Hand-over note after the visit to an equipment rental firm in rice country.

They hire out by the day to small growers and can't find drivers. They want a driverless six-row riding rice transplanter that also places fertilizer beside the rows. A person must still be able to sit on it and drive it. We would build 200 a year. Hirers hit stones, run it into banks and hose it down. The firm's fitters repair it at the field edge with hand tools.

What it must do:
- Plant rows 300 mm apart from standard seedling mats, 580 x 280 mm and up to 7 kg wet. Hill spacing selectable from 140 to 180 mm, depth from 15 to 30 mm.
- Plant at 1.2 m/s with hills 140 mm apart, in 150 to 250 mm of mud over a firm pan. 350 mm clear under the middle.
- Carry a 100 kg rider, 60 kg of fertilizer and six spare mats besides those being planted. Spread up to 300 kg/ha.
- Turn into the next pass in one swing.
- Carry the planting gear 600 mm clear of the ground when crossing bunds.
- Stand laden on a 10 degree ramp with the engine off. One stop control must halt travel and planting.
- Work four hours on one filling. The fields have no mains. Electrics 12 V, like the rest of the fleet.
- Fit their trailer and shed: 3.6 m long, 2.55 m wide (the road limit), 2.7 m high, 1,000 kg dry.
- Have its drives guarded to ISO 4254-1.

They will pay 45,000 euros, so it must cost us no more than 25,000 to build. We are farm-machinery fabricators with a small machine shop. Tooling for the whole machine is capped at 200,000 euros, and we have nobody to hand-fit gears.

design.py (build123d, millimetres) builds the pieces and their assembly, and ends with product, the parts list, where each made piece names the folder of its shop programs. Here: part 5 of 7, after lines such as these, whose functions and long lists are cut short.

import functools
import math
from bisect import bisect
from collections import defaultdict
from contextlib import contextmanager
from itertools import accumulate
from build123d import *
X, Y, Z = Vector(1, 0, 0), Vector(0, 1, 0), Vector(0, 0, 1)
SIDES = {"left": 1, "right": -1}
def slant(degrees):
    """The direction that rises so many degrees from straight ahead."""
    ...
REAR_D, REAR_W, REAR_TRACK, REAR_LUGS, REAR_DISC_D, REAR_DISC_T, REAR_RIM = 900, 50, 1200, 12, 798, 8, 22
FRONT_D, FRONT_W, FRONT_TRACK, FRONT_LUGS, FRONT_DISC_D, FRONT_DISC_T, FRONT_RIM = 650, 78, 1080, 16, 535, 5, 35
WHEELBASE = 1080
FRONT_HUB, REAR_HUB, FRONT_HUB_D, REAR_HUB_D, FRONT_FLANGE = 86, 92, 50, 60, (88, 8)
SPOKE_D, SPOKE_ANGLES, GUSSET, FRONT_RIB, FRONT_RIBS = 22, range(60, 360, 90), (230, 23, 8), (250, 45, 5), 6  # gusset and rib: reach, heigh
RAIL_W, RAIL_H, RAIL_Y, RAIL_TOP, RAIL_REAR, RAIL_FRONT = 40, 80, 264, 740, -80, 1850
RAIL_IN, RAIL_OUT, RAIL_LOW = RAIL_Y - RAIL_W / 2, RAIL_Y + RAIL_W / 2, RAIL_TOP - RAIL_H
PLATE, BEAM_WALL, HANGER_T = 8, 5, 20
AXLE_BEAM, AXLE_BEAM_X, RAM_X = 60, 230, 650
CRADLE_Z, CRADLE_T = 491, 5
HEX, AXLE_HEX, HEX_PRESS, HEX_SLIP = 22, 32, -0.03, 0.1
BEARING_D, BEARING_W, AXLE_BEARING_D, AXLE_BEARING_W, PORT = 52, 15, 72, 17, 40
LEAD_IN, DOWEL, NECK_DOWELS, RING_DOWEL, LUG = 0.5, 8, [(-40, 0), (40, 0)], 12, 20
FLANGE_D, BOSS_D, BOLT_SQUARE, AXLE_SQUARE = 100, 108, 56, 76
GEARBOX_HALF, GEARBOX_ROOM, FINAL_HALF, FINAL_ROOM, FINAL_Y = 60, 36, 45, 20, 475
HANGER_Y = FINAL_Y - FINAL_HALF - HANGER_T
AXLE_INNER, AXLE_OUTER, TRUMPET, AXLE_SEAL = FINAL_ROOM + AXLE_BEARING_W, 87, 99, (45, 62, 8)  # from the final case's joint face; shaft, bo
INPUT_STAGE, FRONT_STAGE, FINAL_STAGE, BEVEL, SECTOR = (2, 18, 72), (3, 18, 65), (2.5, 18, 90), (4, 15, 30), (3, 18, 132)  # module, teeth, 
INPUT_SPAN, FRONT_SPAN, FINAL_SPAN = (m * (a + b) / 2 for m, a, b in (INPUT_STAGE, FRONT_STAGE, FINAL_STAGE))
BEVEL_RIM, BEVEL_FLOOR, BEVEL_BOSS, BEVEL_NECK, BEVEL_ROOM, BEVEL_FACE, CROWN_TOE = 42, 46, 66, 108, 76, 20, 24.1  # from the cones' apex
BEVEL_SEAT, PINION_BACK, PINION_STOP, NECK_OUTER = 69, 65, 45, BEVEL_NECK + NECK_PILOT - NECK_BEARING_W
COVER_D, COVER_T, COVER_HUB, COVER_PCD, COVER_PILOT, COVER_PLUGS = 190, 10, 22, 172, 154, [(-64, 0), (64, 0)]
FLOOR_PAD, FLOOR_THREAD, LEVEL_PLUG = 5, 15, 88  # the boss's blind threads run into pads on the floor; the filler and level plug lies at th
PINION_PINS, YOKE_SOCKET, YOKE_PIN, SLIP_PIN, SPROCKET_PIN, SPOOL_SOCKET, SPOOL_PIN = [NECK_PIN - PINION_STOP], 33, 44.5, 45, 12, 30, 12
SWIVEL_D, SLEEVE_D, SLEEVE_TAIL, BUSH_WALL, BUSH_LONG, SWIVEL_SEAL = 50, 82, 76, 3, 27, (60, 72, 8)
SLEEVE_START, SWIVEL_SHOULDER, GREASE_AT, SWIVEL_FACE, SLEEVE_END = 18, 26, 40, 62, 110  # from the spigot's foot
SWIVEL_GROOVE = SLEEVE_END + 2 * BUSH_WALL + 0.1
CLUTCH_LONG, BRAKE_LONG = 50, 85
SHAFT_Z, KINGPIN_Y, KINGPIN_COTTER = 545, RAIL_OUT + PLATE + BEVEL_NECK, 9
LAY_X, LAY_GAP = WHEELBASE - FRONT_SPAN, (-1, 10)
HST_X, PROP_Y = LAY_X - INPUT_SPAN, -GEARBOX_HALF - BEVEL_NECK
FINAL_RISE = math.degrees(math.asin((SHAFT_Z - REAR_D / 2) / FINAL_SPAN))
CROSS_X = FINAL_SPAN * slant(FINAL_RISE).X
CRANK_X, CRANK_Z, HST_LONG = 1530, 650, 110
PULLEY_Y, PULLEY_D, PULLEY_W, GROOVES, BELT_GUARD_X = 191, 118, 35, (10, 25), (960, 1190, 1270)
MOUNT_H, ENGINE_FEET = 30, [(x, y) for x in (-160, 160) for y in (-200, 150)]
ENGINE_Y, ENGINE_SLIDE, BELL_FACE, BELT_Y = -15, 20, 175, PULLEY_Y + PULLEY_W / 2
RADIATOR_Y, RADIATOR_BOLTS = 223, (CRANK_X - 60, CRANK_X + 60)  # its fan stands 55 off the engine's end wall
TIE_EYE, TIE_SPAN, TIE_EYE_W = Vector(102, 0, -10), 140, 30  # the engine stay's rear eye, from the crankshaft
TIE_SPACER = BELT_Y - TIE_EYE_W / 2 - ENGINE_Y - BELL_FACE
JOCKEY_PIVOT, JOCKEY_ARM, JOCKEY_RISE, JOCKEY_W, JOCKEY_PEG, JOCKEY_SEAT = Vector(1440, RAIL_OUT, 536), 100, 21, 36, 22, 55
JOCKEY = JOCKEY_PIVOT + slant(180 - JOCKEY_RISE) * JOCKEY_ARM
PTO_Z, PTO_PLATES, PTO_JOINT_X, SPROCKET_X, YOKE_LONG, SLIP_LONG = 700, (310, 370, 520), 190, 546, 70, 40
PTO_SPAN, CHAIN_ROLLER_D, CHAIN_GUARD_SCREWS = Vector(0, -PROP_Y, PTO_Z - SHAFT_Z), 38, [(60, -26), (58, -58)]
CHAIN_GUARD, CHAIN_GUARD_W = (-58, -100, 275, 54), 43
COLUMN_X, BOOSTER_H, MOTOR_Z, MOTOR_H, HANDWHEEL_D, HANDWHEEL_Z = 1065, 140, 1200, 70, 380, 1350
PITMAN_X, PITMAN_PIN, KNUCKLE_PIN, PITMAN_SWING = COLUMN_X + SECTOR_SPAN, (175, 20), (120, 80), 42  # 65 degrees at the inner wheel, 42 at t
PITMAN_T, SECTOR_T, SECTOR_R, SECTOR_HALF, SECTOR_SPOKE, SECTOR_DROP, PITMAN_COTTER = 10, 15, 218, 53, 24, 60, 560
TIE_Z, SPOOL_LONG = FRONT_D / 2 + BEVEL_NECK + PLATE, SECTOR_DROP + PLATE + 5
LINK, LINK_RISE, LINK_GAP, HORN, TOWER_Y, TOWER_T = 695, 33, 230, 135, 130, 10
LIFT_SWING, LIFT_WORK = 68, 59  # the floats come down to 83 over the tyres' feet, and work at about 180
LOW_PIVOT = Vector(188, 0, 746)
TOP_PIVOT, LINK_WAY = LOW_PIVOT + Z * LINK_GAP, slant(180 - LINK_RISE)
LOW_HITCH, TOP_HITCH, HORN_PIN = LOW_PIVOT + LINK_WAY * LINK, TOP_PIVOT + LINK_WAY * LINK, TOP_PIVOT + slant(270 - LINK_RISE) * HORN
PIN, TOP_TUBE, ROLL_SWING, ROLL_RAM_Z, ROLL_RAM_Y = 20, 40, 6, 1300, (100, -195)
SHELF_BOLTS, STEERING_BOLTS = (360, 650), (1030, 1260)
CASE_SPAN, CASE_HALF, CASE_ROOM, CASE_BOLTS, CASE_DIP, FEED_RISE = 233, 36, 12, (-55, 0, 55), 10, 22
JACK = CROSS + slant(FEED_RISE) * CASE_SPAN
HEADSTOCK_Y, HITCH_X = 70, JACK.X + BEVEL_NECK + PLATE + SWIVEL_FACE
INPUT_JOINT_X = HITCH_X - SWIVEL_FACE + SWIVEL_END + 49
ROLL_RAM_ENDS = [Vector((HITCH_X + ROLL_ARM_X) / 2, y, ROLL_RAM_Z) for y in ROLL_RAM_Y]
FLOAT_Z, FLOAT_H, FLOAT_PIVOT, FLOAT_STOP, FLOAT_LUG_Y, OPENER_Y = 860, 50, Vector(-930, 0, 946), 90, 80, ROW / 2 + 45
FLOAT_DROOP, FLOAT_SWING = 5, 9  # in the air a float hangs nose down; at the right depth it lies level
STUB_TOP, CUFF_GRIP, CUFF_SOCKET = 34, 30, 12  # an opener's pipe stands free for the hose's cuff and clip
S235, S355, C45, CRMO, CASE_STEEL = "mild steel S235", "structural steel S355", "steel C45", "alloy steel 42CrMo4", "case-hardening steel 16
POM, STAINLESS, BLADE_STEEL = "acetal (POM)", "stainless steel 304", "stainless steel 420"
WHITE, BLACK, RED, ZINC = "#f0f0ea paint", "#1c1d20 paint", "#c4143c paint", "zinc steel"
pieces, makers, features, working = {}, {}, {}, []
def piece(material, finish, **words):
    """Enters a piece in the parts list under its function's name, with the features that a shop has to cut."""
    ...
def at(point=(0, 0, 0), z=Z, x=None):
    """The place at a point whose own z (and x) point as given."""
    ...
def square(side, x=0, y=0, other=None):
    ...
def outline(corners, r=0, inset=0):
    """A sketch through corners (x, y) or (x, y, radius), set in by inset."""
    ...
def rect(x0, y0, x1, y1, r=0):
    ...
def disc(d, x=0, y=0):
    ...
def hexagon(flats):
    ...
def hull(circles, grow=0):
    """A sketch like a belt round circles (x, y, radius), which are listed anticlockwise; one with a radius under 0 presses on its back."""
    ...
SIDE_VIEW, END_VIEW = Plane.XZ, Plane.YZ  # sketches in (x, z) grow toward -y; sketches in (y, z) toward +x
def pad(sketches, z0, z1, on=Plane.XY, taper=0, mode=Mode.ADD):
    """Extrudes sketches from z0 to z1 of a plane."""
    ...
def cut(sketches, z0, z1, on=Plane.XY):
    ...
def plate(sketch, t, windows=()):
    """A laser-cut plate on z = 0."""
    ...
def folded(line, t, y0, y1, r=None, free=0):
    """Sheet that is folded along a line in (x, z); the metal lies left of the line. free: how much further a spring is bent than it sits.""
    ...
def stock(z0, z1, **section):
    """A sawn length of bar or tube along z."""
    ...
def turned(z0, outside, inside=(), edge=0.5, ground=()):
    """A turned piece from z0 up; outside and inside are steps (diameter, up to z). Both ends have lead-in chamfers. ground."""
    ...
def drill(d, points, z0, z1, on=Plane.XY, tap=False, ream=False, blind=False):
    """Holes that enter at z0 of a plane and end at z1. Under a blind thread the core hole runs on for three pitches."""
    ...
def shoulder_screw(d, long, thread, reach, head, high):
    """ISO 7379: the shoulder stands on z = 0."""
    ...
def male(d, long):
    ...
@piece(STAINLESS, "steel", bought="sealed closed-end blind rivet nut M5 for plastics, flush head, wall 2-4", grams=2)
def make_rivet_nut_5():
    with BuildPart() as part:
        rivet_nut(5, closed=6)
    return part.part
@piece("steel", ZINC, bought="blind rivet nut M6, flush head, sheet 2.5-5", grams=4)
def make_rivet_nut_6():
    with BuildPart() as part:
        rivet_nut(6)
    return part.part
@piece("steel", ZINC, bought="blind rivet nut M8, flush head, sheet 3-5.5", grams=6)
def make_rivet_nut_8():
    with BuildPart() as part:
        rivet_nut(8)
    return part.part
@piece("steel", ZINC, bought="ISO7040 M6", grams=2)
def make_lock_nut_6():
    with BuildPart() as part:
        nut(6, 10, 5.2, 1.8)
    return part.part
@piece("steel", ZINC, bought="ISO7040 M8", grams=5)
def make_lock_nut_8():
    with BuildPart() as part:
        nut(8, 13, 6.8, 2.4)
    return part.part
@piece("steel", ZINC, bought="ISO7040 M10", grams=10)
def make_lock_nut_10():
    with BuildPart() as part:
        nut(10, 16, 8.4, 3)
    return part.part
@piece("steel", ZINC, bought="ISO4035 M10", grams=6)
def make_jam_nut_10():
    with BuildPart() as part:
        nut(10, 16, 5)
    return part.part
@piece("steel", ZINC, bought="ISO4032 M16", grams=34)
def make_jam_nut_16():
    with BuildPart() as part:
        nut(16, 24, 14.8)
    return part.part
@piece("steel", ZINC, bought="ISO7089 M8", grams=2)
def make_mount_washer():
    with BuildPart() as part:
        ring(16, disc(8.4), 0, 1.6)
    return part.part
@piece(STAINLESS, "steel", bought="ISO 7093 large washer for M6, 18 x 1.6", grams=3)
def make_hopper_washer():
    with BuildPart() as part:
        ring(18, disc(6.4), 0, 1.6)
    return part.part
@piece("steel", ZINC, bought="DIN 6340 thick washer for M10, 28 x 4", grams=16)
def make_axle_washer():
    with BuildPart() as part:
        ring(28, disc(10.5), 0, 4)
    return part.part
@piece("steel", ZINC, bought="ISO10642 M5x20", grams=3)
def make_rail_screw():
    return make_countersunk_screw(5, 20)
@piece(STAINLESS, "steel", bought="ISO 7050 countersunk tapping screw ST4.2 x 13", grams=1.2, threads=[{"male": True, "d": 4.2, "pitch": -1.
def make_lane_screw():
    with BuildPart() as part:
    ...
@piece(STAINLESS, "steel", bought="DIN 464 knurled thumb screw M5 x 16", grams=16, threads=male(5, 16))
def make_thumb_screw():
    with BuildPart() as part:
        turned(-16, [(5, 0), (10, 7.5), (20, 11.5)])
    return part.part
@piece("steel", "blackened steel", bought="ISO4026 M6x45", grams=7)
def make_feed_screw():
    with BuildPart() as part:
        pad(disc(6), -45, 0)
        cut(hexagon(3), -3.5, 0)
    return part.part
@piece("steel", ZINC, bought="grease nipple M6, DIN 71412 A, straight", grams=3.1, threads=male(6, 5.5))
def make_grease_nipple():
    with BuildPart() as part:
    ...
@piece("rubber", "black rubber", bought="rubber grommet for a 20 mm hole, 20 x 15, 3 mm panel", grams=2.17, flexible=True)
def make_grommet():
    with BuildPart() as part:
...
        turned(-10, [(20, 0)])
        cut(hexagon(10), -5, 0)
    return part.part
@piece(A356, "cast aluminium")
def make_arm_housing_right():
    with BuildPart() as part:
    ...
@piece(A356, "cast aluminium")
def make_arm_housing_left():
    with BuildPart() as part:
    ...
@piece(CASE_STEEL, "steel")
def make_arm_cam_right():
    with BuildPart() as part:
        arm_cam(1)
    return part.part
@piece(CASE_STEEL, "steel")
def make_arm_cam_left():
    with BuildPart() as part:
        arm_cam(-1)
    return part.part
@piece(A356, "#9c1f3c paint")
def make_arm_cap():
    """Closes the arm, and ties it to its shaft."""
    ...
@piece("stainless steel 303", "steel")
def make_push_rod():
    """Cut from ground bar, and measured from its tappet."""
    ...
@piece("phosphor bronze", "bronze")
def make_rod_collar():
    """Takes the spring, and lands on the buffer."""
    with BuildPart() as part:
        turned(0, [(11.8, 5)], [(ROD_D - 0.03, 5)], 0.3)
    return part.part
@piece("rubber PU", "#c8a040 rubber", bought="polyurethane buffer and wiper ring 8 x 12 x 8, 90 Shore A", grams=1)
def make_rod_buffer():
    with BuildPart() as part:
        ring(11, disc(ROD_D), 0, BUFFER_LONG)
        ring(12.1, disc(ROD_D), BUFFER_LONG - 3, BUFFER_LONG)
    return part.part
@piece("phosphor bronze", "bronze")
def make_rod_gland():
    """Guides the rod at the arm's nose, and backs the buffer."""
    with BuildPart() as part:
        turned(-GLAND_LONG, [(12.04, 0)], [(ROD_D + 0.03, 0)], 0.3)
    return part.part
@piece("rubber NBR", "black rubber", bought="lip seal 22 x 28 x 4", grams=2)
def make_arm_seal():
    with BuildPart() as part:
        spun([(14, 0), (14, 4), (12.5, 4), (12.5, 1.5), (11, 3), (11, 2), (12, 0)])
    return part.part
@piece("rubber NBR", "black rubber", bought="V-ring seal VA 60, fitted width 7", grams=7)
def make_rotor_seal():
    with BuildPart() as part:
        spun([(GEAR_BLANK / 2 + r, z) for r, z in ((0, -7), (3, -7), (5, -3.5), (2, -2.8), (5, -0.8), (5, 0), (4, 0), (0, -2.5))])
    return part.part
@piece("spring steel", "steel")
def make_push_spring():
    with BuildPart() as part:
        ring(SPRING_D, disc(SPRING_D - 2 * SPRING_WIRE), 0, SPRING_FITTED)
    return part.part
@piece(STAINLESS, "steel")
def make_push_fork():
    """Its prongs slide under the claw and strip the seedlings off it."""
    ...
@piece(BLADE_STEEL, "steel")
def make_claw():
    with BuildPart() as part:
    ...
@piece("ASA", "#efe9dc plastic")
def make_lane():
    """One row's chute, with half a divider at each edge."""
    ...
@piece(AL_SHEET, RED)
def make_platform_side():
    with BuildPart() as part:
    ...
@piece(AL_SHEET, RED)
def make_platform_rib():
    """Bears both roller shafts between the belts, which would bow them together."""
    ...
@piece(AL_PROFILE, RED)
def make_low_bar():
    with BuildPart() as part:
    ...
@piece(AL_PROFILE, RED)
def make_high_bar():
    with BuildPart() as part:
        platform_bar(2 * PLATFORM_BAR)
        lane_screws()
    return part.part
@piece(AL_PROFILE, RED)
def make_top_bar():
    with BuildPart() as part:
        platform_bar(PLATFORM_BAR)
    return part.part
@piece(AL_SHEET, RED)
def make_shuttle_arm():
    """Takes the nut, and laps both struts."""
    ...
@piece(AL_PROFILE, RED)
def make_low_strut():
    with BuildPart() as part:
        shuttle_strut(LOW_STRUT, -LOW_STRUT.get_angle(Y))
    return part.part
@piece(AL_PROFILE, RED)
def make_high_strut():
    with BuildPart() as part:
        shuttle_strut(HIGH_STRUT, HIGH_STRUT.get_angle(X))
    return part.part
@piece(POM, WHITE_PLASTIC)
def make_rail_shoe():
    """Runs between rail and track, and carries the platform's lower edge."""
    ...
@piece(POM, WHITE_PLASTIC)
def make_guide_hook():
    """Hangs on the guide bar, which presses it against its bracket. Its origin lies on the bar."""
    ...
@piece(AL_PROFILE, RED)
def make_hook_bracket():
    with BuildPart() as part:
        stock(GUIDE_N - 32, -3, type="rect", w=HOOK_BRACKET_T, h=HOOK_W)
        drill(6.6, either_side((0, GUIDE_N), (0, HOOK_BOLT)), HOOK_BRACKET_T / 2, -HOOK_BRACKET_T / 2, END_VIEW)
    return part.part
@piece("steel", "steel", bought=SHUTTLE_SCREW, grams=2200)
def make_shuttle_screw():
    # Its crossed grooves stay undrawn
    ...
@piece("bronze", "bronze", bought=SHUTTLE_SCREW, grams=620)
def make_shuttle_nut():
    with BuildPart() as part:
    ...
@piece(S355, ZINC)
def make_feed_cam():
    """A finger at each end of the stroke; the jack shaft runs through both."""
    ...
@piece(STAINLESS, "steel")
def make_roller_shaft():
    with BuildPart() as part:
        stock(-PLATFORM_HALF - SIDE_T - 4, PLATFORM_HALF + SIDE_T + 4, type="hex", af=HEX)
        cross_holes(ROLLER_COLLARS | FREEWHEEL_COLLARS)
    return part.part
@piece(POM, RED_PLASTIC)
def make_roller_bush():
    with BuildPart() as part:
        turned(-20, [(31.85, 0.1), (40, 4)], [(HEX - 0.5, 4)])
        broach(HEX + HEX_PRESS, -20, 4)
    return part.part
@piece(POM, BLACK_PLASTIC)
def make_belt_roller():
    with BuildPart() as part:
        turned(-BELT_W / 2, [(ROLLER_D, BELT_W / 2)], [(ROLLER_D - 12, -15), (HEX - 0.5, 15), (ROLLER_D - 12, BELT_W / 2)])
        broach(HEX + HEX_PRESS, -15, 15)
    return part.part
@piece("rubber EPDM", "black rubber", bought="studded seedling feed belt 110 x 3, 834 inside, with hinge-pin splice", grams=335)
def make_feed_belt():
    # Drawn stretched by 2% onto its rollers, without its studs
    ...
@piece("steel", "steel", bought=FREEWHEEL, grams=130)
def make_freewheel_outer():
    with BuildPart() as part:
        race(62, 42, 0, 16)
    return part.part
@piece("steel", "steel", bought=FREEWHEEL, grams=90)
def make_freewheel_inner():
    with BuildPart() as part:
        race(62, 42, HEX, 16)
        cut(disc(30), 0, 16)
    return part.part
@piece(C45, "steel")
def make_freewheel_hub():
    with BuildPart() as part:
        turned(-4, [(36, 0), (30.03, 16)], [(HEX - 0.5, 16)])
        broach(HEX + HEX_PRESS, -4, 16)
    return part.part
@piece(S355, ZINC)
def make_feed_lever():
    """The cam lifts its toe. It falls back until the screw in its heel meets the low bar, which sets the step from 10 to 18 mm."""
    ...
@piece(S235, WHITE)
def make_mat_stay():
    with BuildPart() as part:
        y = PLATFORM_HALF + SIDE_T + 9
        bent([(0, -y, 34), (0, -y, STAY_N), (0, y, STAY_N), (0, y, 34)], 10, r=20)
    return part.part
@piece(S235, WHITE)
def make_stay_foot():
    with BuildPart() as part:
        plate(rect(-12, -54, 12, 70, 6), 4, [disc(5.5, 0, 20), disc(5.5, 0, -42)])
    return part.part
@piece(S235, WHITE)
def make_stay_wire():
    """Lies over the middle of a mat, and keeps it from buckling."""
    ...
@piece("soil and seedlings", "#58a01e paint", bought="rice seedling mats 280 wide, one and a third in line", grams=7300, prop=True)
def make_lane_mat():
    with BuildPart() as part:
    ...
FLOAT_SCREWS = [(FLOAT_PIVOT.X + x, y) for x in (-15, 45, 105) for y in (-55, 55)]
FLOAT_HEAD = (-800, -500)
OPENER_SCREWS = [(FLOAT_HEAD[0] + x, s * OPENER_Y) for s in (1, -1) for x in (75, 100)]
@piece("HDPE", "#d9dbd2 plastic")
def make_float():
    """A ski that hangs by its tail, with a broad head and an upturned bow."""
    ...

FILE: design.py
@piece(STAINLESS, "steel")
def make_float_bracket():
    """Its own x lies across the machine, its y points back. The wide holes limit the float's swing."""
    with BuildPart() as part:
        high, half, play = FLOAT_PIVOT.Z - FLOAT_Z - FLOAT_H, FLOAT_LUG_Y + 4.2, round(FLOAT_STOP * math.radians(FLOAT_SWING), 1)
        folded([(-half, high + 16), (-half, 0), (half, 0), (half, high + 16)], 4, -FLOAT_STOP - 27, 27)
        cut([disc(12.25, 0, high), disc(12.2 + play, -FLOAT_STOP, high - play / 2)], -half - 1, half + 1, END_VIEW)
        cut([rect(-35, -FLOAT_STOP, 35, 0, 10), *(disc(5.3, y, FLOAT_PIVOT.X - x) for x, y in FLOAT_SCREWS)], 0, 4)
    return part.part


@piece(S235, ZINC)
def make_float_hanger():
    with BuildPart() as part:
        (x, z), stop, ((rear, high), (front, _)) = flat(FLOAT_PIVOT), flat(FLOAT_PIVOT + slant(-FLOAT_DROOP) * FLOAT_STOP), HANGER_BOLTS
        plate(outline([(x - 16, z - 14, 12), (stop[0] + 12, stop[1] - 13, 12), (front + 14, high - 14, 10), (front + 14, high + 14, 10), (rear, high + 14, 20), (x - 16, z + 14, 12)]), PLATE)
        drill(8, HANGER_BOLTS, PLATE, 0, tap=True)
        drill(10, [(x, z), stop], PLATE, 0, tap=True)
    return part.part


@piece(S355, WHITE)
def make_float_lug():
    """A hanger slides in its slots to set the planting depth, 12 to 37 mm."""
    with BuildPart() as part:
        (rear, z), (front, _) = HANGER_BOLTS
        corners = [(rear - 14, z - 20, 8), (front + 14, z - 20, 8), (front + 14, z + 29, 8), (BEAM_FRONT - 5, BEAM_LOW), (BEAM_REAR + 5, BEAM_LOW), (rear - 14, z + 29, 8)]
        plate(outline(corners), PLATE, [hull([(x, z - 7, 4.25), (x, z + 18, 4.25)]) for x in (rear, front)])
    return part.part


@piece(STAINLESS, "steel", bought="shoulder screw 12 x 4.5, M10", grams=34, threads=male(10, 16))
def make_float_screw():
    with BuildPart() as part:
        shoulder_screw(12, 4.5, 10, 16, 24, 7)
    return part.part


@piece(STAINLESS, "steel")
def make_opener():
    """Cuts the furrow for the fertilizer, 45 mm beside the row."""
    with BuildPart() as part:
        folded([(-4, -FLOAT_H - 45), (-4, 0), (112, 0)], 2, -16, 16)
        cut([outline([(s * 16, -FLOAT_H - 15), (s * 2, -FLOAT_H - 45), (s * 17, -FLOAT_H - 46)]) for s in (1, -1)], -8, 0, END_VIEW)
        cut([disc(5.3, x - FLOAT_HEAD[0]) for x, _ in OPENER_SCREWS[:2]], 0, 2)
    return part.part


@piece(STAINLESS, "steel")
def make_opener_pipe():
    with BuildPart() as part:
        stock(-FLOAT_H - 20, STUB_TOP, type="tube", d=20, wall=1.5)
    return part.part


@piece("PVC", "#e6e6dc plastic", bought="soft end cuff of the 24 mm spiral hose, bore 20", grams=12)
def make_hose_cuff():
    with BuildPart() as part:
        turned(STUB_TOP - CUFF_GRIP, [(26, STUB_TOP - 4), (29, STUB_TOP + CUFF_SOCKET)], [(19.9, STUB_TOP), (24, STUB_TOP + CUFF_SOCKET)])
    return part.part


@piece(STAINLESS, "steel", bought="DIN 3017 worm-drive hose clip 20-32, band 9", grams=16)
def make_hose_clip():
    """Its worm lies behind the pipe."""
    with BuildPart() as part:
        pad(disc(27.4), -4.5, 4.5)
        pad(rect(-22, -8, -12, 8, 2), -5.5, 5.5)
        pad(Pos(-17.5, 0) * hexagon(7), 8, 14, SIDE_VIEW)
        cut(disc(26), -6, 6)
    return part.part


# ---------------------------------------------------------------- putting together

places, where, bodies, order = defaultdict(list), {}, defaultdict(list, chassis=[]), []
joins, joints, couples, loops, followers, stops, springs, cables = [], {}, [], [], [], [], [], []
benches = [order]
SCREWS = {"Cap screw": "ISO4762 M", "Hex bolt": "ISO4017 M", "Button screw": "ISO7380 M", "Countersunk screw": "ISO10642 M", "Tapping screw": "TAPPING "}


def listed(one_or_many):
    return one_or_many if isinstance(one_or_many, list) else [one_or_many]


def coming(way, travel):
    """The words for a way in: a direction, a list of moves, or how it is formed in place."""
    return {"in_place": way} if isinstance(way, str) else {"path": way} if isinstance(way, list) else {"from": way, "travel": travel}


def put(name, spots, on="chassis", way=None, travel=200, unit=False, **joined):
    """Adds copies to a body and to the order of assembly. They come along their own z unless a way is given; unit: with the step before."""
    names = []
    for spot in listed(spots):
        places[name].append(spot)
        names.append(f"{name}-{len(places[name])}")
        where[names[-1]] = spot
    bodies[on] += names
    joins.extend([copy, other, kind] for copy in names for kind, others in joined.items() for other in listed(others))
    if unit:
        benches[-1][-1]["put"] += names
    else:
        benches[-1].append({"put": list(names), **coming(Plane(where[names[0]]).z_dir if way is None else way, travel)})
    return names if isinstance(spots, list) else names[0]


@contextmanager
def aside(name, way, travel=300):
    """Builds a group on the bench, then fits it."""
    benches.append([])
    yield
    steps = benches.pop()
    benches[-1] += [{"group": name, "steps": steps}, {"put": ["@" + name], **coming(way, travel)}]

def screws(kind, d, long, place, points=((0, 0),), z=0, on="chassis", under=False, singly=False, clear=2, via=None):
    """Screws whose heads bear at z of a place, from above or from under it. They start with their tips so far clear; via: the way from there into the open."""
    name = f"{kind} {SCREWS[kind].split(' ')[1]}{d}x{long}"
    pieces[name] = {"bought": f"{SCREWS[kind]}{d}x{long}"}
    spots = [place * Pos(x, y, z) * Rot(180 * under, 0, 0) for x, y in points]
    for step in spots if singly else [spots]:
        put(name, step, on, via and [Plane(spots[0]).z_dir * (long + clear), via], long + clear)


def bolted(kind, d, long, place, points, z, far, on="chassis"):
    """Screws that pass right through, with lock nuts that bear at far."""
    screws(kind, d, long, place, points, z, on)
    put(f"Lock nut {d}", [place * Pos(x, y, far) * Rot(180, 0, 0) for x, y in points], on, travel=16)


def set_nuts(copies):
    """Sets a rivet nut in each hole that these copies have for one, a side at a time."""
    steps = defaultdict(list)
    for copy in listed(copies):
        make = makers[copy.rsplit("-", 1)[0]]
        make()
        for hole in (f for f in features[make.__name__] if f["kind"] == "nut"):
            spot = where[copy] * hole["place"]
            steps[(hole["d"], body_of(copy), *(round(v, 2) for v in Plane(spot).z_dir))].append((spot, copy))
    for (d, on, *_), nuts in steps.items():
        names = put(f"Rivet nut {d}", [spot for spot, _ in nuts], on, travel=18)
        joins.extend([name, wall, "crimp"] for name, (_, wall) in zip(names, nuts))


def end_bolt(point, way, on, washer="End washer"):
    put(washer, at(point, way), on, travel=10)
    screws("Hex bolt", 10, 25, at(point, way), z=4, on=on)


def joint(name, on, point, axis, span=None, kind="hinge", **words):
    """A joint, which moves the body of its own name."""
    joints[name] = {"name": name, "type": kind, "on": on, "moves": name, "at": Vector(point), "axis": axis, **({"range": span} if span else {}), **words}
    return name


def body_of(copy):
    return next(name for name, copies in bodies.items() if copy in copies)


def clocking(place):
    """Where a hexagon's corner and a gear's first tooth point."""
    return Plane(place).x_dir


def meshing(mate, mate_teeth, point, axis, n):
    """The place of a gear of n teeth, turned so that its teeth go between its mate's."""
    other = Plane(mate)
    across = Vector(point) - other.origin
    bevel = abs(other.z_dir.dot(axis)) < 0.5
    there = axis if bevel else (across - axis * across.dot(axis)).normalized()
    lag = math.degrees(math.atan2(there.cross(other.x_dir).dot(other.z_dir), there.dot(other.x_dir)))
    sense = -1 if bevel else -other.z_dir.dot(axis)
    return at(point, axis, (other.z_dir if bevel else -there).rotate(Axis((0, 0, 0), axis), (sense * lag * mate_teeth + 180) / n))


def geared(follower, n, driver, driver_teeth):
    """Teeth inside a rim count as negative."""
    a, b = Plane(where[follower]).z_dir, Plane(where[driver]).z_dir
    follows, drive = body_of(follower), body_of(driver)
    sense = -(round(a.dot(b)) or 1) * round(a.dot(joints[follows]["axis"])) * round(b.dot(joints[drive]["axis"]))
    couples.append({"follows": follows, "drive": drive, "ratio": sense * driver_teeth / n, "between": [follower, driver]})


def belted(follower, driver, belt, **words):
    couples.append({"follows": body_of(follower), "drive": body_of(driver), "between": [follower, driver], "belt": belt, **words})


def bearing(point, way, housing, shaft_body, clock, kind="Bearing", travel=80):
    """Presses a bearing down to the point, coming from way; gives its inner ring."""
    put(f"{kind} outer", at(point, way), body_of(housing), travel=travel, press=housing)
    return put(f"{kind} inner", at(point, way, clock), shaft_body, unit=True)


def housed_bearing(name, point, way, on, shaft_body, clock, comes=None):
    """A bearing housing whose open side lies at the point, on a plate."""
    with aside(name, [way * 40 if comes is None else comes]):
        housing = put("Bearing housing", at(point, way), on)
        return housing, bearing(Vector(point) + way * BEARING_W, -way, housing, shaft_body, clock)


def upright(y, x=0, z=0):
    """For a plate that is drawn in side view; y is its left face."""
    return at((x, y, z), -Y, X)


def across(x, z, side=1):
    """For a bar that runs out to one side, its own y up."""
    return at((x, 0, z), Y * side, X * -side)


def bevel_stage(on, pinion_place, pinion_body, wheel_place, wheel_body, dowelled=False):
    """A bevel case with its gears, their nearest bearings and its level plug. Gives the case, both gears, and what grips each shaft."""
    apex, a, b = pinion_place.position, Plane(pinion_place).z_dir, Plane(wheel_place).z_dir
    case = put("Bevel case", at(apex - b * BEVEL_RIM, -b, a), on)
    floor = bearing(apex + b * (BEVEL_FLOOR + BEARING_W), -b, case, wheel_body, clocking(wheel_place))
    wheel = put("Bevel wheel", wheel_place, wheel_body, -b)
    pinion = put("Bevel pinion", pinion_place, pinion_body, -b)
    put("Pinion spacer", pinion_place, pinion_body)
    neck = bearing(apex + a * BEVEL_SEAT, a, case, pinion_body, clocking(pinion_place), "Neck bearing")
    put("Oil plug", where[case] * at((0, LEVEL_PLUG, -BEVEL_RIM), Y), on, travel=15)
    if dowelled:
        put("Dowel", [at(apex + a * (BEVEL_NECK - 12.5) + a.cross(b) * y, a) for y, _ in NECK_DOWELS], on, travel=25, press=case)
    return case, [pinion, neck], [wheel, floor]


def cross_pins(shaft, levels, side=1):
    """Drives spring pins through a shaft and the hubs or collars on it."""
    put("Shaft pin", [where[shaft] * at((0, 0, z), Y * side) for z in levels], body_of(shaft), travel=40, press=shaft)


def collars(place, pins, on):
    """Sets collars ready for the shaft that will stand at this place."""
    for z, way in pins.items():
        put("Shaft collar", place * at((0, 0, z), Z * way), on, travel=15)


def pinion_shaft(name, case, grips, travel=200):
    """The shaft goes into its pinion with the spacer pinned on, and the outer bearing shuts that in."""
    place, on = where[grips[0]], body_of(grips[0])
    way = Plane(place).z_dir
    with aside(f"shaft of {grips[0]}", way):
        shaft = put(name, place * Pos(0, 0, PINION_STOP), on, press=grips)
        put("Neck spacer", place, on, -way)
        cross_pins(shaft, PINION_PINS)
    joins.append([bearing(place.position + way * NECK_OUTER, way, case, on, clocking(place), "Neck bearing", travel), shaft, "press"])
    return shaft


def bevel_cover(case, wheel):
    """With its filler plug up and its drain plug down."""
    rim, on = Plane(where[case]), body_of(case)
    put("Crown spacer", where[wheel], body_of(wheel), rim.z_dir, 80)
    with aside(f"cover of {case}", rim.z_dir, 60):
        cover = put("Bevel cover", at(rim.origin, rim.z_dir, Z), on)
        inner = bearing(rim.origin + rim.z_dir * BEARING_W, -rim.z_dir, cover, body_of(wheel), clocking(where[wheel]))
        put("Oil plug", [where[cover] * Pos(*p, COVER_T) for p in COVER_PLUGS], on, travel=15)
    screws("Cap screw", 8, 25, where[case], COVER_SCREWS, COVER_T, on)
    return cover, inner


def lead_clip(point, way):
    """A P-clip whose screw stands at the point; its loop hangs under it."""
    place = at(Vector(point) - Z * P_CLIP_HX, way, Z)
    put("P clip band", place, travel=20)
    put("P clip liner", place, unit=True)


def dowel(half, points):
    put("Ring dowel", [where[half] * Pos(*p) for p in points], body_of(half), travel=15, press=half)


def plug(name, half, points, room):
    put(name, [where[half] * at((*p, -room - 11), -Z) for p in points], travel=15)


def swivel(foot, on, holder):
    """The spigot on a bevel case's neck, and the sleeve that it turns in. Gives the place of the sleeve's flange."""
    way, turned_over = Plane(foot).z_dir, lambda z: foot * at((0, 0, z), -Z)
    spigot = put("Swivel spigot", foot, on)
    screws("Cap screw", 8, 35, foot, square(BOLT_SQUARE), PLATE, on)
    with aside(f"sleeve of {on}", way):
        sleeve = put("Swivel sleeve", foot, holder)
        put("Swivel flange", turned_over(SWIVEL_FACE), holder, way, weld=sleeve)
        put("Swivel bush", foot * Pos(0, 0, SWIVEL_SHOULDER + BUSH_WALL), holder, -way, press=sleeve)
        put("Swivel bush", turned_over(SLEEVE_END), holder, way, press=sleeve)
        put("Swivel seal", foot * Pos(0, 0, SLEEVE_START), holder, -way, 15, press=sleeve)
        put("Grease nipple", foot * at((SLEEVE_D / 2, 0, GREASE_AT), X), holder, travel=20)
        put("Oil plug", turned_over(SWIVEL_FACE) * Pos(*COVER_PLUGS[0], COVER_T), holder, travel=15)
    put("Swivel washer", foot * Pos(0, 0, SWIVEL_GROOVE - BUSH_WALL), on)
    put("Swivel circlip", foot * Pos(0, 0, SWIVEL_GROOVE + 0.05), on, snap=spigot)
    return turned_over(SWIVEL_FACE)


def pinned(name, point, half, on):
    put(name, at(point - Y * half, Y), on, -Y, 2 * half + 10)
    for way in (Y, -Y) if name == "Link pin" else (Y,):
        end_bolt(point + way * half, way, on)


def ram(name, sizes, on, moves, anchor, tip, way):
    """A cylinder from the anchor on one body to the tip on another, with its ports up."""
    along = (tip - anchor).normalized()
    axis = along.cross(Z)
    put(f"{name.capitalize()} barrel", at(anchor, Z, along), joint(f"{name} barrel", on, anchor, axis), way, 60)
    put(f"{name.capitalize()} rod", at(tip - along * sizes[4], Z, along), joint(f"{name} rod", f"{name} barrel", anchor + along * 0.8 * sizes[4], along, kind="slide"), unit=True)
    loops.append({"between": [f"{name} rod", moves], "at": tip, "axis": axis})


def clutch(place, clock, on, way, kind="Clutch"):
    """A clutch on a plate. Gives its two halves."""
    put(f"{kind} field", place, way=way)
    turning = at(place.position, Plane(place).z_dir, clock)
    return [put(f"{kind} half", turning * Pos(0, 0, z), on, unit=True) for z in (0.5, 23)]


def build_chassis():
    beam = put("Axle beam", across(AXLE_BEAM_X, RAIL_LOW - AXLE_BEAM / 2))
    put("Bevel hanger", upright(PROP_Y + BEVEL_BOSS + PLATE), way=-X, weld=beam)
    middle = RAIL_TOP - RAIL_H / 2
    rails = put("Frame rail", [at((0, s * RAIL_Y, middle), X) for s in (1, -1)], way=Z, weld=beam)
    cross = put("Cross beam", across(RAM_X, middle), way=Z, weld=rails)
    put("Ram lug", [upright(y, RAM_X) for y in (FORK_Y + PLATE, -FORK_Y)], way=Z, weld=cross)
    towers = put("Tower plate", [upright(TOWER_Y + TOWER_T), upright(-TOWER_Y)], way=Z, weld=[beam, cross])
    put("Takeoff plate", [at((x, 0, PTO_Z), X) for x in PTO_PLATES[:2]], way=Z, travel=400, weld=towers)
    put("Sprocket plate", at((PTO_PLATES[2], 0, PTO_Z), X), way=Z, travel=400, weld=towers)
    for s, rail in zip((1, -1), rails):
        put("Final hanger", upright(s * (HANGER_Y + HANGER_T / 2) + HANGER_T / 2), way=Y * s, weld=beam)
        put("Axle hanger", across(WHEELBASE, SHAFT_Z, s) * Pos(0, 0, RAIL_OUT), weld=rail)
    put("Engine cradle", at((CRANK_X, 0, CRADLE_Z), Z, Y), way=-Z, weld=rails)
    put("Stay lug", upright(BELT_Y + TIE_EYE_W / 2 + TIE_SPACER + PLATE, CRANK_X + TIE_EYE.X + TIE_SPAN, CRANK_Z + TIE_EYE.Z), way=-Z, weld=rails[0])
    put("Front guard", Pos(0, 0, RAIL_LOW + 16), way=-Z, weld=rails)
    set_nuts(rails)


def build_transmission():
    """Hydrostatic unit, gearbox, and the shafts to all four wheels."""
    feed, lay, front = (Vector(x, 0, SHAFT_Z) for x in (HST_X, LAY_X, WHEELBASE))
    prop, rear = lay + Y * PROP_Y, Vector(CROSS_X, PROP_Y, SHAFT_Z)
    for name, point, axis in (("hydrostatic output", feed, Y), ("lay shaft", lay, Y), ("differential", front, Y), ("propeller shaft", prop, X), ("rear shaft", rear, Y)):
        joint(name, "chassis", point, axis)
    input_place = at(feed + Y * 9, Y)
    lay_place = meshing(input_place, INPUT_STAGE[1], lay + Y * LAY_GAP[1], Y, INPUT_STAGE[2])
    pinion_place, bevel_place = at(lay + Y * LAY_GAP[0], -Y, clocking(lay_place)), at(prop, Y, clocking(lay_place))
    front_place = meshing(pinion_place, FRONT_STAGE[1], front - Y * 26, Y, FRONT_STAGE[2])
    prop_place = meshing(bevel_place, BEVEL[1], prop, -X, BEVEL[2])
    rear_pinion = at(rear, X, clocking(prop_place))
    rear_place = meshing(rear_pinion, BEVEL[1], rear, Y, BEVEL[2])
    seated = GEARBOX_ROOM + BEARING_W

    with aside("gearbox", -Z):
        case, on_lay, on_prop = bevel_stage("chassis", bevel_place, "lay shaft", prop_place, "propeller shaft")
        shaft = pinion_shaft("Lay shaft", case, on_lay)
        cover, inner = bevel_cover(case, on_prop[0])
        right = put("Gearbox right", at(front, Y))
        dowel(right, GEARBOX_DOWELS)
        screws("Cap screw", 8, 30, where[right], square(BOLT_SQUARE, -FRONT_SPAN), -GEARBOX_ROOM - 9)
        joins.append([bearing(lay - Y * seated, Y, right, "lay shaft", clocking(lay_place), travel=120), shaft, "press"])
        on_half = {-1: bearing(front - Y * seated, Y, right, "half shaft right", clocking(front_place))}
        pinion = put("Lay pinion", pinion_place, "lay shaft", Y, press=shaft)
        put("Lay spacer", at(lay, Y), "lay shaft")
        with aside("differential", Y):
            put("Differential", at(front, Y, clocking(front_place)), "differential")
            side_gears = {s: put("Side gear", at(front, Y * s, clocking(front_place)), joint(f"half shaft {side}", "chassis", front + Y * s * seated, Y), unit=True) for side, s in SIDES.items()}
            geared(put("Differential wheel", front_place, "differential", -Y), FRONT_STAGE[2], pinion, FRONT_STAGE[1])
            screws("Cap screw", 8, 35, front_place, square(80), 0, "differential", True)
        wheel = put("Lay wheel", lay_place, "lay shaft", press=shaft)
        with aside("left half of the gearbox", Y):
            left = put("Gearbox left", at(front, -Y))
            joins.append([bearing(lay + Y * seated, -Y, left, "lay shaft", clocking(lay_place)), shaft, "press"])
            on_half[1] = bearing(front + Y * seated, -Y, left, "half shaft left", clocking(front_place))
        screws("Cap screw", 8, 40, where[left], GEARBOX_LUGS, -LUG, under=True)
        plug("Oil plug", left, GEARBOX_PLUGS, GEARBOX_ROOM)
        plug("Breather", left, [GEARBOX_BREATHER], GEARBOX_ROOM)
        with aside("hydrostatic unit", Y):
            unit = put("Hydrostatic unit", at(feed + Y * GEARBOX_HALF, Y, -X))
            put("Hydrostatic input", at((HST_X, 0, CRANK_Z), Y), joint("hydrostatic input", "chassis", (HST_X, 150, CRANK_Z), Y), unit=True)
            output = put("Hydrostatic output", at(feed, Y), "hydrostatic output", unit=True)
            geared(put("Input pinion", input_place, "hydrostatic output", -Y, press=output), INPUT_STAGE[1], wheel, INPUT_STAGE[2])
            end_bolt(input_place.position, -Y, "hydrostatic output", "Axle washer")
            pulley(HST_X, "hydrostatic input")
        screws("Cap screw", 8, 130, where[unit], square(BOLT_SQUARE), HST_LONG)
        brake = at(prop - X * BEVEL_BOSS, -X)
        put("Brake field", brake)
        on_prop += [inner, put("Brake rotor", at(brake.position, -X, clocking(prop_place)), "propeller shaft", unit=True)]
        put("Mount washer", [brake * Pos(*p, BRAKE_LONG) for p in square(BOLT_SQUARE)], travel=10)
        screws("Cap screw", 8, 100, brake, square(BOLT_SQUARE), BRAKE_LONG + 1.6)
        put("Shaft encoder", where[cover] * Pos(0, 0, COVER_HUB), travel=10, press=cover)
        geared(on_lay[0], BEVEL[1], on_prop[0], BEVEL[2])
        for side, s in SIDES.items():
            foot = at(front + Y * s * GEARBOX_HALF, Y * s)
            with aside(f"{side} axle tube", X):
                tube = put("Axle tube", foot * Pos(0, 0, PLATE), weld=put("Tube flange", foot))
                put("Tube flange", at(front + Y * s * (RAIL_OUT - PLATE), Y * s), weld=tube)
            screws("Cap screw", 8, 25, foot, square(BOLT_SQUARE), PLATE, singly=True)

    with aside("rear bevel", -X, 1000):
        case, on_pinion, on_cross = bevel_stage("chassis", rear_pinion, "propeller shaft", rear_place, "rear shaft")
        propeller = pinion_shaft("Propeller shaft", case, on_pinion, 900)
        cover, inner = bevel_cover(case, on_cross[0])
        screws("Cap screw", 8, 25, where[put("Neck cap", at(rear + X * BEVEL_NECK, X), travel=900)], square(BOLT_SQUARE), COVER_T)
        put("Large sprocket", at((SPROCKET_X, PROP_Y, SHAFT_Z), -X, clocking(prop_place)), "propeller shaft", X, 550, press=propeller)
        cross_pins(propeller, [PROPELLER_PIN])
    joins.extend([copy, propeller, "press"] for copy in on_prop)
    geared(on_cross[0], BEVEL[2], on_pinion[0], BEVEL[1])
    screws("Cap screw", 8, 20, at(rear, Y), square(BOLT_SQUARE), BEVEL_BOSS + PLATE)
    put("Long shaft guard", at(rear + Y * (BEVEL_BOSS - 4.5), Y), travel=20, press=case)
    put("Short shaft guard", at(rear - Y * (BEVEL_RIM + COVER_HUB - 6.5), -Y), travel=20, press=cover)
    clock = clocking(rear_place)
    clutches = [clutch(at((CROSS_X, s * HANGER_Y, SHAFT_Z), Y * -s, slant(FINAL_RISE)), clock, "rear shaft", -Z) for s in (1, -1)]
    put("Rear cross shaft", at((CROSS_X, 23 - HANGER_Y, SHAFT_Z), Y, clock), "rear shaft", travel=900, press=[inner, *on_cross, *(half for _, half in clutches)])

    for (side, s), (driven_half, _) in zip(SIDES.items(), clutches):
        out, axle, top = Y * s, Vector(0, s * FINAL_Y, REAR_D / 2), Vector(CROSS_X, s * FINAL_Y, SHAFT_Z)
        name = joint(f"rear wheel {side}", "chassis", axle + out * (FINAL_ROOM + AXLE_BEARING_W / 2), Y)
        small = at(top - out * 16, out, clock)
        large = meshing(small, FINAL_STAGE[1], axle - out * 14, out, FINAL_STAGE[2])
        bearings = lambda half, way, seated: (bearing(axle - way * seated, way, half, name, clocking(large), "Axle bearing"), bearing(top - way * (FINAL_ROOM + BEARING_W), way, half, "rear shaft", clock))
        with aside(f"{side} final drive", out):
            inner_half = put("Final case inner", at(axle, out, slant(FINAL_RISE)))
            dowel(inner_half, FINAL_DOWELS)
            rings = bearings(inner_half, out, AXLE_INNER)
            shafts = (put("Rear axle", at(axle - out * AXLE_INNER, out, clocking(large)), name, press=rings[0]),
                      put("Final shaft", at(top - out * (FINAL_HALF + HANGER_T + 21), out, clock), "rear shaft", press=[rings[1], driven_half]))
            end_bolt(axle - out * AXLE_INNER, -out, name)
            put("Axle spacer", at(axle - out * FINAL_ROOM, out), name)
            put("Pinion spacer", at(top - out * (FINAL_ROOM + PINION_BACK), out), "rear shaft")
            geared(put("Final wheel", large, name, press=shafts[0]), FINAL_STAGE[2], put("Final pinion", small, "rear shaft", press=shafts[1]), FINAL_STAGE[1])
            put("Trumpet spacer", at(axle, out), name)
            with aside(f"outer half of the {side} final drive", out):
                outer_half = put("Final case outer", at(axle, -out, slant(FINAL_RISE)))
                joins.extend([ring, shaft, "press"] for ring, shaft in zip(bearings(outer_half, -out, AXLE_OUTER), shafts))
            screws("Cap screw", 8, 40, where[outer_half], FINAL_LUGS, -LUG, under=True)
            plug("Oil plug", outer_half, FINAL_PLUGS, FINAL_ROOM)
            put("Axle seal", at(axle + out * TRUMPET, -out), way=out, travel=80, press=outer_half)
        put("End cap", at((0, s * HANGER_Y, REAR_D / 2), -out), travel=15, press=f"Final hanger-{1 if s > 0 else 2}")
        screws("Cap screw", 10, 40, where[inner_half], square(AXLE_SQUARE), -FINAL_HALF - HANGER_T, under=True)
        screws("Cap screw", 8, 90, where[inner_half], square(BOLT_SQUARE, FINAL_SPAN), -FINAL_HALF - HANGER_T - CLUTCH_LONG, under=True, singly=True)

    for side, s in SIDES.items():
        out, high, low = Y * s, front + Y * s * KINGPIN_Y, Vector(WHEELBASE, s * KINGPIN_Y, FRONT_D / 2)
        knuckle, crown = joint(f"knuckle {side}", "chassis", (WHEELBASE, s * KINGPIN_Y, 480), Z), joint(f"kingpin stub {side}", "chassis", high, Z)
        name = joint(f"front wheel {side}", knuckle, low + out * (BEVEL_FLOOR + BEARING_W / 2), Y)
        kingpin = joint(f"kingpin shaft {side}", knuckle, low + Z * (BEVEL_SEAT + BEARING_W), Z)
        first = at(high, -out, clocking(front_place))
        second = meshing(first, BEVEL[1], high, Z, BEVEL[2])
        third = at(low, Z, clocking(second))
        fourth = meshing(third, BEVEL[1], low, out, BEVEL[2])
        with aside(f"{side} front final drive", out, 400):
            case, on_kingpin, on_axle = bevel_stage(knuckle, third, kingpin, fourth, name, True)
            pinion_shaft("Kingpin shaft", case, on_kingpin)
            cover, inner = bevel_cover(case, on_axle[0])
            put("Front axle", fourth * Pos(0, 0, -BEVEL_RIM - BEARING_W), name, press=[inner, *on_axle])
            end_bolt(low - out * (BEVEL_RIM + BEARING_W), -out, name, "Axle washer")
            put("Hub cap", where[cover] * Pos(0, 0, COVER_HUB), knuckle, travel=20, press=cover)
            put("Hub seal", at(low + out * BEVEL_BOSS, -out), knuckle, out, 100, press=case)
            put("Knuckle arm", at(low + Z * (BEVEL_NECK + PLATE * (s < 0)), Z * s), knuckle, Z)
            sleeve = swivel(at(low + Z * (BEVEL_NECK + PLATE)), knuckle, "chassis")
            with aside(f"{side} upper bevel", Z):
                case, on_shaft, on_top = bevel_stage("chassis", first, f"half shaft {side}", second, crown, True)
                with aside(crown, -Z):
                    stub = put("Kingpin stub", second, crown, press=on_top)
                    put("Kingpin sleeve", second, crown, -Z)
                    put("Spring pin", second * at((0, 0, KINGPIN_COTTER), Y), crown, press=stub)
                end_bolt(high + Z * (BEVEL_FLOOR + BEARING_W), Z, crown, "Axle washer")
                put("Hub cap", at(high + Z * (BEVEL_BOSS + 1.5)), press=case)
                half = pinion_shaft("Front half shaft", case, on_shaft, 350)
                joins.extend([half, copy, "press"] for copy in (on_half[s], side_gears[s]))
            screws("Cap screw", 8, 25, sleeve, COVER_SCREWS, COVER_T)
        screws("Cap screw", 8, 35, at(high, -out), square(BOLT_SQUARE), BEVEL_NECK + 2 * PLATE, singly=True, clear=50)
        geared(on_kingpin[0], BEVEL[1], on_axle[0], BEVEL[2])
        geared(on_shaft[0], BEVEL[1], on_top[0], BEVEL[2])
        loops.append({"between": [crown, kingpin], "type": "slot", "at": high - Z * 18 + clocking(third) * (HEX / 2), "axis": clocking(third), "along": Z})
    put("Belt guard", at(x=Y), way=[X * 140, Z * 200])
    for x in BELT_GUARD_X:
        lead_clip((x, RAIL_OUT, RAIL_LOW + 22), Y)
    bolted("Hex bolt", 6, 55, at((0, RAIL_IN, RAIL_LOW + 22), -Y), [(x, 0) for x in BELT_GUARD_X], 1.5, -RAIL_W - P_CLIP_LEGS)


def build_steering():
    pivot, deck = Vector(PITMAN_X, 0, TIE_Z), RAIL_TOP + PLATE
    swing = PITMAN_SWING * SECTOR[2] / SECTOR[1]
    joint("steering", "chassis", (COLUMN_X, 0, MOTOR_Z), Z, [-swing, swing])
    joint("pitman", "chassis", (PITMAN_X, 0, CRADLE_Z), Z)
    _, low = housed_bearing("lower pitman bearing", (PITMAN_X, 0, CRADLE_Z), -Z, "chassis", "pitman", X)
    screws("Cap screw", 8, 20, Pos(PITMAN_X, 0, CRADLE_Z), square(BOLT_SQUARE), CRADLE_T)
    with aside("pitman", -Z, 400):
        shaft = put("Pitman shaft", Pos(PITMAN_X, 0, 0), "pitman", press=low)
        put("Pitman arm", at(pivot - Z * PITMAN_T), "pitman", -Z, weld=shaft)
    for side, s in SIDES.items():
        a, b = pivot + Vector(PITMAN_PIN[0], s * PITMAN_PIN[1]), Vector(WHEELBASE + KNUCKLE_PIN[0], s * (KINGPIN_Y + KNUCKLE_PIN[1]), TIE_Z)
        rod, ends = joint(f"tie rod {side}", "pitman", a + Z * 7, Z), ((a, "pitman"), (b, f"knuckle {side}"))
        for point, on in ends:
            put("Thrust washer", at(point), on, travel=10)
        put("Tie rod", at(a + Z * 1.9, Z, b - a), rod, travel=15)
        for point, on in ends:
            put("Pivot screw", at(point), on, travel=29)
            put("Jam nut 10", at(point - Z * (PITMAN_T if on == "pitman" else PLATE), -Z), on, travel=12)
        loops.append({"between": [rod, f"knuckle {side}"], "at": b + Z * 7, "axis": Z})
    put("Pitman tube", Pos(PITMAN_X, 0, 0), "pitman", travel=300)
    put("Pitman pin", at((PITMAN_X, 0, PITMAN_COTTER), Y), "pitman", travel=40, press=shaft)
    sector = put("Steering sector", at((PITMAN_X, 0, RAIL_TOP - SECTOR_DROP), Z, -X), "pitman", press=shaft)
    put("Sector spacer", Pos(PITMAN_X, 0, 0), "pitman")
    small = at((COLUMN_X, 0, deck - SPOOL_LONG), Z, -X)
    foot, turned_foot = Pos(COLUMN_X, 0, deck), at((COLUMN_X, 0, deck), Z, clocking(small))
    with aside("steering gear", Z):
        carrier, lock = put("Steering plate", Pos(0, 0, RAIL_TOP)), Vector(170, SECTOR_SPOKE + 10.05).rotate(Axis.Z, SECTOR_HALF + PITMAN_SWING)
        for s in (1, -1):
            stop = put("Steering stop", at((PITMAN_X - lock.X, -s * lock.Y, RAIL_TOP), -Z), weld=carrier)
            stops.append({"joint": "steering", "at": s * swing, "between": [sector, stop]})
        put("Booster", foot)
        spool = put("Booster spool", turned_foot, "steering", unit=True)
        housing, high = housed_bearing("upper pitman bearing", (PITMAN_X, 0, deck), Z, "chassis", "pitman", X)
        screws("Cap screw", 8, 25, Pos(0, 0, RAIL_TOP), square(BOLT_SQUARE, COLUMN_X) + square(BOLT_SQUARE, PITMAN_X), under=True)
        put("Shaft encoder", Pos(PITMAN_X, 0, deck + 20), press=housing)
        geared(sector, -SECTOR[2], put("Lay pinion", small, "steering", -Z, press=spool), SECTOR[1])
        end_bolt(small.position, -Z, "steering")
        cross_pins(put("Column shaft", turned_foot * Pos(0, 0, BOOSTER_H - SPOOL_SOCKET), "steering", press=spool), [SPOOL_SOCKET + SPOOL_PIN])
        with aside("column", Z, 450):
            tube = put("Column tube", foot * Pos(0, 0, BOOSTER_H + PLATE), weld=put("Column flange", foot * Pos(0, 0, BOOSTER_H)))
            put("Motor flange", Pos(COLUMN_X, 0, MOTOR_Z - PLATE), weld=tube)
        screws("Cap screw", 8, 25, foot, square(BOLT_SQUARE), BOOSTER_H + PLATE, singly=True)
    joins.append([high, shaft, "press"])
    screws("Hex bolt", 8, 25, Pos(0, 0, deck), [(x, s * RAIL_Y) for x in STEERING_BOLTS for s in (1, -1)])


def pulley(x, on):
    put("Pulley", at((x, PULLEY_Y, CRANK_Z), Y), on)
    end_bolt((x, PULLEY_Y + PULLEY_W, CRANK_Z), Y, on)


def build_engine():
    place, eye = Pos(CRANK_X, ENGINE_Y, CRANK_Z), Vector(CRANK_X, BELT_Y, CRANK_Z) + TIE_EYE
    base, jockey = at(JOCKEY_PIVOT, -Y, Z), at((JOCKEY.X, BELT_Y, JOCKEY.Z), -Y)
    with aside("belt tensioner", -Y, 120):
        put("Tensioner base", base)
        put("Tensioner arm", at(JOCKEY_PIVOT, -Y, JOCKEY - JOCKEY_PIVOT), unit=True)
        put("Jockey hub", jockey)
        put("Jockey pulley", jockey, joint("jockey pulley", "chassis", jockey.position, Y), unit=True)
        screws("Hex bolt", 10, 50, jockey, z=20)
    screws("Hex bolt", 10, 25, base, z=-CRADLE_T, under=True)
    put("Engine mount", [place * Pos(x, y, FOOT_Z - MOUNT_H) for x, y in ENGINE_FEET])
    put("Mount washer", [at((CRANK_X + x, ENGINE_Y + y, CRADLE_Z), -Z) for x, y in ENGINE_FEET], travel=10)
    screws("Hex bolt", 8, 16, place, ENGINE_FEET, CRADLE_Z - 1.6 - CRANK_Z, under=True)
    with aside("engine", Z, 400):
        put("Engine", place)
        put("Crankshaft", at((CRANK_X, 0, CRANK_Z), Y), joint("crankshaft", "chassis", (CRANK_X, 140, CRANK_Z), Y), unit=True)
        pulley(CRANK_X, "crankshaft")
        put("Stay spacer", at(eye - Y * (TIE_EYE_W / 2 + TIE_SPACER), Y))
        screws("Hex bolt", 10, 80, where[put("Engine stay", at(eye, Y))], z=TIE_EYE_W / 2)
    screws("Cap screw", 8, 20, place, ENGINE_FEET, FOOT_Z + 10)
    anchor, lug = at(eye + X * TIE_SPAN, -Y), -TIE_EYE_W / 2 - TIE_SPACER
    put("Stay spacer", anchor * Pos(0, 0, lug), way=-Z, travel=60)
    put("Axle washer", anchor * Pos(0, 0, lug - PLATE - 4), way=-Z, travel=60)
    bolted("Hex bolt", 10, 90, anchor, [(0, 0)], TIE_EYE_W / 2, lug - PLATE - 4)
    for name, (x, y) in ENGINE_PADS.items():
        spot = place * Pos(x, y, ENGINE_TOP - 60)
        if name == "Silencer":
            with aside("exhaust", Z, 100):
                put("Tail pipe", spot * Pos(EXHAUST), way=X, weld=put(name, spot))
        else:
            put(name, spot, travel=300)
        screws("Cap screw", 8, 20, spot, either_side((0, 0), (0, 105)), 5)
    belted("Pulley-1", "Pulley-2", put("Drive belt", [at((HST_X, PULLEY_Y + y, CRANK_Z), Y) for y in GROOVES], way="wound")[0])
    belted("Jockey pulley-1", "Pulley-2", "Drive belt-1", crossed=True)
    put("Radiator", Pos(CRANK_X, RADIATOR_Y, RAIL_TOP), travel=350)
    screws("Cap screw", 8, 20, Pos(0, RAIL_Y, RAIL_TOP), [(x, 0) for x in RADIATOR_BOLTS], 5)


def build_takeoff():
    """Chain, planting clutch, safety clutch and cardan shaft."""
    back, middle, front = (Vector(x, 0, PTO_Z) for x in PTO_PLATES)
    on, face, chain_plane = joint("take-off", "chassis", back + X * 15, X), at(front + X * PLATE, X), Vector(SPROCKET_X, PROP_Y, SHAFT_Z)
    rear_shaft, front_shaft = (at((x, 0, PTO_Z), X) for x in (TAKEOFF_X, SPROCKET_SHAFT_X))
    with aside("take-off bearings", Z, 200):
        grips = [housed_bearing("rear take-off bearing", back + X * PLATE, X, "chassis", on, Y)[1]]
        collars(rear_shaft, TAKEOFF_COLLARS, on)
        grips.append(housed_bearing("front take-off bearing", middle, -X, "chassis", on, Y, X * 40)[1])
    screws("Cap screw", 8, 25, at(back, -X), square(BOLT_SQUARE))
    halves = clutch(at(middle + X * PLATE, X), Y, on, Z, "Planting clutch")
    screws("Cap screw", 8, 75, at(middle + X * PLATE, X), square(BOLT_SQUARE), CLUTCH_LONG)
    _, inner = housed_bearing("sprocket bearing", front, -X, "chassis", on, Y)
    screws("Cap screw", 8, 25, face, square(BOLT_SQUARE))
    collars(front_shaft, SPROCKET_COLLARS, on)
    cross_pins(put("Sprocket shaft", front_shaft, on, -X, 350, press=[inner, halves[1]]), SPROCKET_COLLARS)
    shaft = put("Takeoff shaft", rear_shaft, on, -X, 350, press=[*grips, halves[0]])
    cross_pins(shaft, TAKEOFF_COLLARS)
    put("Sprocket spacer", at((0, 0, PTO_Z), X), on, travel=42)
    small = put("Sprocket", at((SPROCKET_X, 0, PTO_Z), X), on, travel=30)
    end_bolt((SPROCKET_X + CASE_ROOM, 0, PTO_Z), X, on)
    belted(small, "Large sprocket-1", put("Takeoff chain", at(chain_plane, X, PTO_SPAN), way="wound"))
    put("Chain roller", at(chain_roller(), X), way=-Z, travel=40)
    bolted("Hex bolt", 8, 45, at(chain_roller(), X), [(0, 0)], 26, -PLATE)
    with aside("chain guard", PTO_SPAN.cross(X).normalized(), 200):
        guard = at((face.position.X, PROP_Y, SHAFT_Z), X.cross(PTO_SPAN))
        put("Chain guard front", guard * at(X * CHAIN_GUARD_W, X), weld=put("Chain guard", guard))
    screws("Cap screw", 6, 10, face, CHAIN_GUARD_SCREWS, 1.5)

    a, b = Vector(PTO_JOINT_X, 0, PTO_Z), Vector(INPUT_JOINT_X, 0, JACK.Z)
    along = (b - a).normalized()
    up = along.cross(Y)
    put("Safety clutch hub", at(a + X * YOKE_LONG, X), on, -X, 80, press=shaft)
    drum = put("Safety clutch drum", at(a + X * YOKE_LONG, X), on, unit=True)
    cross_pins(shaft, [TAKEOFF_PIN])
    put("Cardan yoke", at(a, X), on, -X, 60, press=drum)
    put("Cardan cross", at(a, along, Y), joint("front cross", on, a, Y), unit=True)
    put("Cardan tube", at(a, along, up), joint("cardan tube", "front cross", a, up), unit=True)
    put("Cardan inner shield", at(a, along, up), "cardan tube", unit=True)
    put("Cardan bar", at(b, -along, up), joint("cardan bar", "cardan tube", a + along * 400, along, kind="slide"), unit=True)
    put("Cardan outer shield", at(b, -along, up), "cardan bar", unit=True)
    put("Cardan cross", at(b, along, Y), joint("rear cross", "cardan bar", b, up), unit=True)
    put("Cardan yoke", at(b, -X), "planter input", unit=True)
    cross_pins(drum, [YOKE_PIN - YOKE_LONG])
    loops.extend({"between": ["rear cross", "planter input"], "at": b + Y * y, "axis": Y} for y in (-30, 30))


def build_lift():
    """Links, hitch and both cylinders."""
    for side, s in SIDES.items():
        out = Y * s
        name = joint(f"lower link {side}", "chassis", LOW_PIVOT + out * (TOWER_Y - 19), Y)
        with aside(name, Z, 400):
            link = put("Lower link", at(LOW_PIVOT + out * (TOWER_Y - 19.15), LINK_WAY, Z), name)
            put("Link bush", [at(p + out * (TOWER_Y - 0.15), -out) for p in (LOW_PIVOT, LOW_HITCH)], name, out, press=link)
        put("Link screw", at(LOW_PIVOT + out * TOWER_Y, -out), travel=64)
        put("Jam nut 16", at(LOW_PIVOT + out * (TOWER_Y + TOWER_T), out), travel=20)
        loops.append({"between": [name, "hitch"], "at": LOW_HITCH + out * (TOWER_Y - 19), "axis": Y})
    build_takeoff()
    joint("lift", "chassis", TOP_PIVOT, Y, [-LIFT_SWING, 0])
    joint("hitch", "lift", TOP_HITCH, Y)
    with aside("hitch", -X):
        face = put("Hitch plate", at((HITCH_X, 0, JACK.Z), X), "hitch")
        put("Hitch cheek", [upright(y, *flat(LOW_HITCH)) for y in (TOWER_Y + TOWER_T, -TOWER_Y)], "hitch", X, weld=face)
        put("Ram boss", at((HITCH_X, ROLL_RAM_Y[0], ROLL_RAM_Z), -X), "hitch", weld=face)
    for out in (Y, -Y):
        put("Link screw", at(LOW_HITCH + out * TOWER_Y, -out), "hitch", travel=63)
        put("Jam nut 16", at(LOW_HITCH + out * (TOWER_Y + TOWER_T), out), "hitch", travel=20)
    anchor = Vector(RAM_X, 0, HORN_PIN.Z)
    ram("lift", LIFT_SIZES, "chassis", "lift", anchor, HORN_PIN, Z)
    pinned("Ram pin", anchor, FORK_Y + PLATE, "chassis")
    with aside("top link", Z):
        tubes = put("Top link tube", [at(p, Y, Z) for p in (TOP_PIVOT, TOP_HITCH)], "lift")
        for y, way in ((-FORK_Y - PLATE, -Y), (FORK_Y, Y)):
            cheek = put("Top link plate", at(TOP_PIVOT + Y * y, Y, LINK_WAY), "lift", way, weld=tubes)
        for p, tube in zip((TOP_PIVOT, TOP_HITCH), tubes):
            for out in (Y, -Y):
                put("Link bush", at(p + out * (TOWER_Y - 0.15), -out), "lift", out, 40, press=tube)
        put("Grease nipple", [at(p + Z * (TOP_TUBE / 2)) for p in (TOP_PIVOT, TOP_HITCH)], "lift", travel=25)
        sensor = where[cheek] * Pos(LINK / 3, 0, PLATE)
        put("Tilt sensor", sensor, "lift")
        screws("Cap screw", 5, 12, sensor, either_side((0, 0), (25, 0)), 4, "lift")
    pinned("Link pin", TOP_PIVOT, TOWER_Y + TOWER_T, "chassis")
    pinned("Link pin", TOP_HITCH, TOWER_Y + TOWER_T, "hitch")
    pinned("Ram pin", HORN_PIN, FORK_Y + PLATE, "lift")
    ram("roll", ROLL_SIZES, "hitch", "planter roll", *ROLL_RAM_ENDS, -X)
    put("Ram screw", at(ROLL_RAM_ENDS[0] + X * 10.2, -X), "hitch", travel=40)

def build_wheels():
    for side, s in SIDES.items():
        for end, x, d, track, t, long in (("Rear", 0, REAR_D, REAR_TRACK, REAR_DISC_T, REAR_HUB), ("Front", WHEELBASE, FRONT_D, FRONT_TRACK, FRONT_DISC_T, FRONT_HUB)):
            on, out = f"{end.lower()} wheel {side}", Y * s
            middle = at((x, s * track / 2, d / 2), out)
            root = Vector(x, s * (KINGPIN_Y + BEVEL_FLOOR + BEARING_W if x else FINAL_Y + AXLE_OUTER), d / 2)
            axle = next(copy for copy in bodies[on] if copy.startswith(f"{end} axle"))
            with aside(on, out):
                hub = put(f"{end} hub", at(root, out, clocking(where[axle])), on)
                wheel = put(f"{end} disc", middle * Pos(0, 0, -t / 2), on, weld=hub)
                if end == "Rear":
                    for a in SPOKE_ANGLES:
                        ray = middle * Rot(0, 0, a)
                        spoke = put("Rear spoke", ray * at((0, 0, (t + SPOKE_D) / 2), X, Z), on, out, weld=[wheel, hub])
                        put("Spoke gusset", ray * upright(GUSSET[2] / 2, z=t / 2 + SPOKE_D), on, out, weld=[spoke, hub])
                else:
                    put("Front rib", [middle * Rot(180, 0, k * 360 / FRONT_RIBS) * upright(FRONT_RIB[2] / 2, z=t / 2) for k in range(FRONT_RIBS)], on, -out, weld=[wheel, hub])
                put(f"{end} tyre", middle, on, "poured", overmould=put(f"{end} rim", middle, on, -out, weld=wheel))
            end_bolt(root + out * long, out, on)
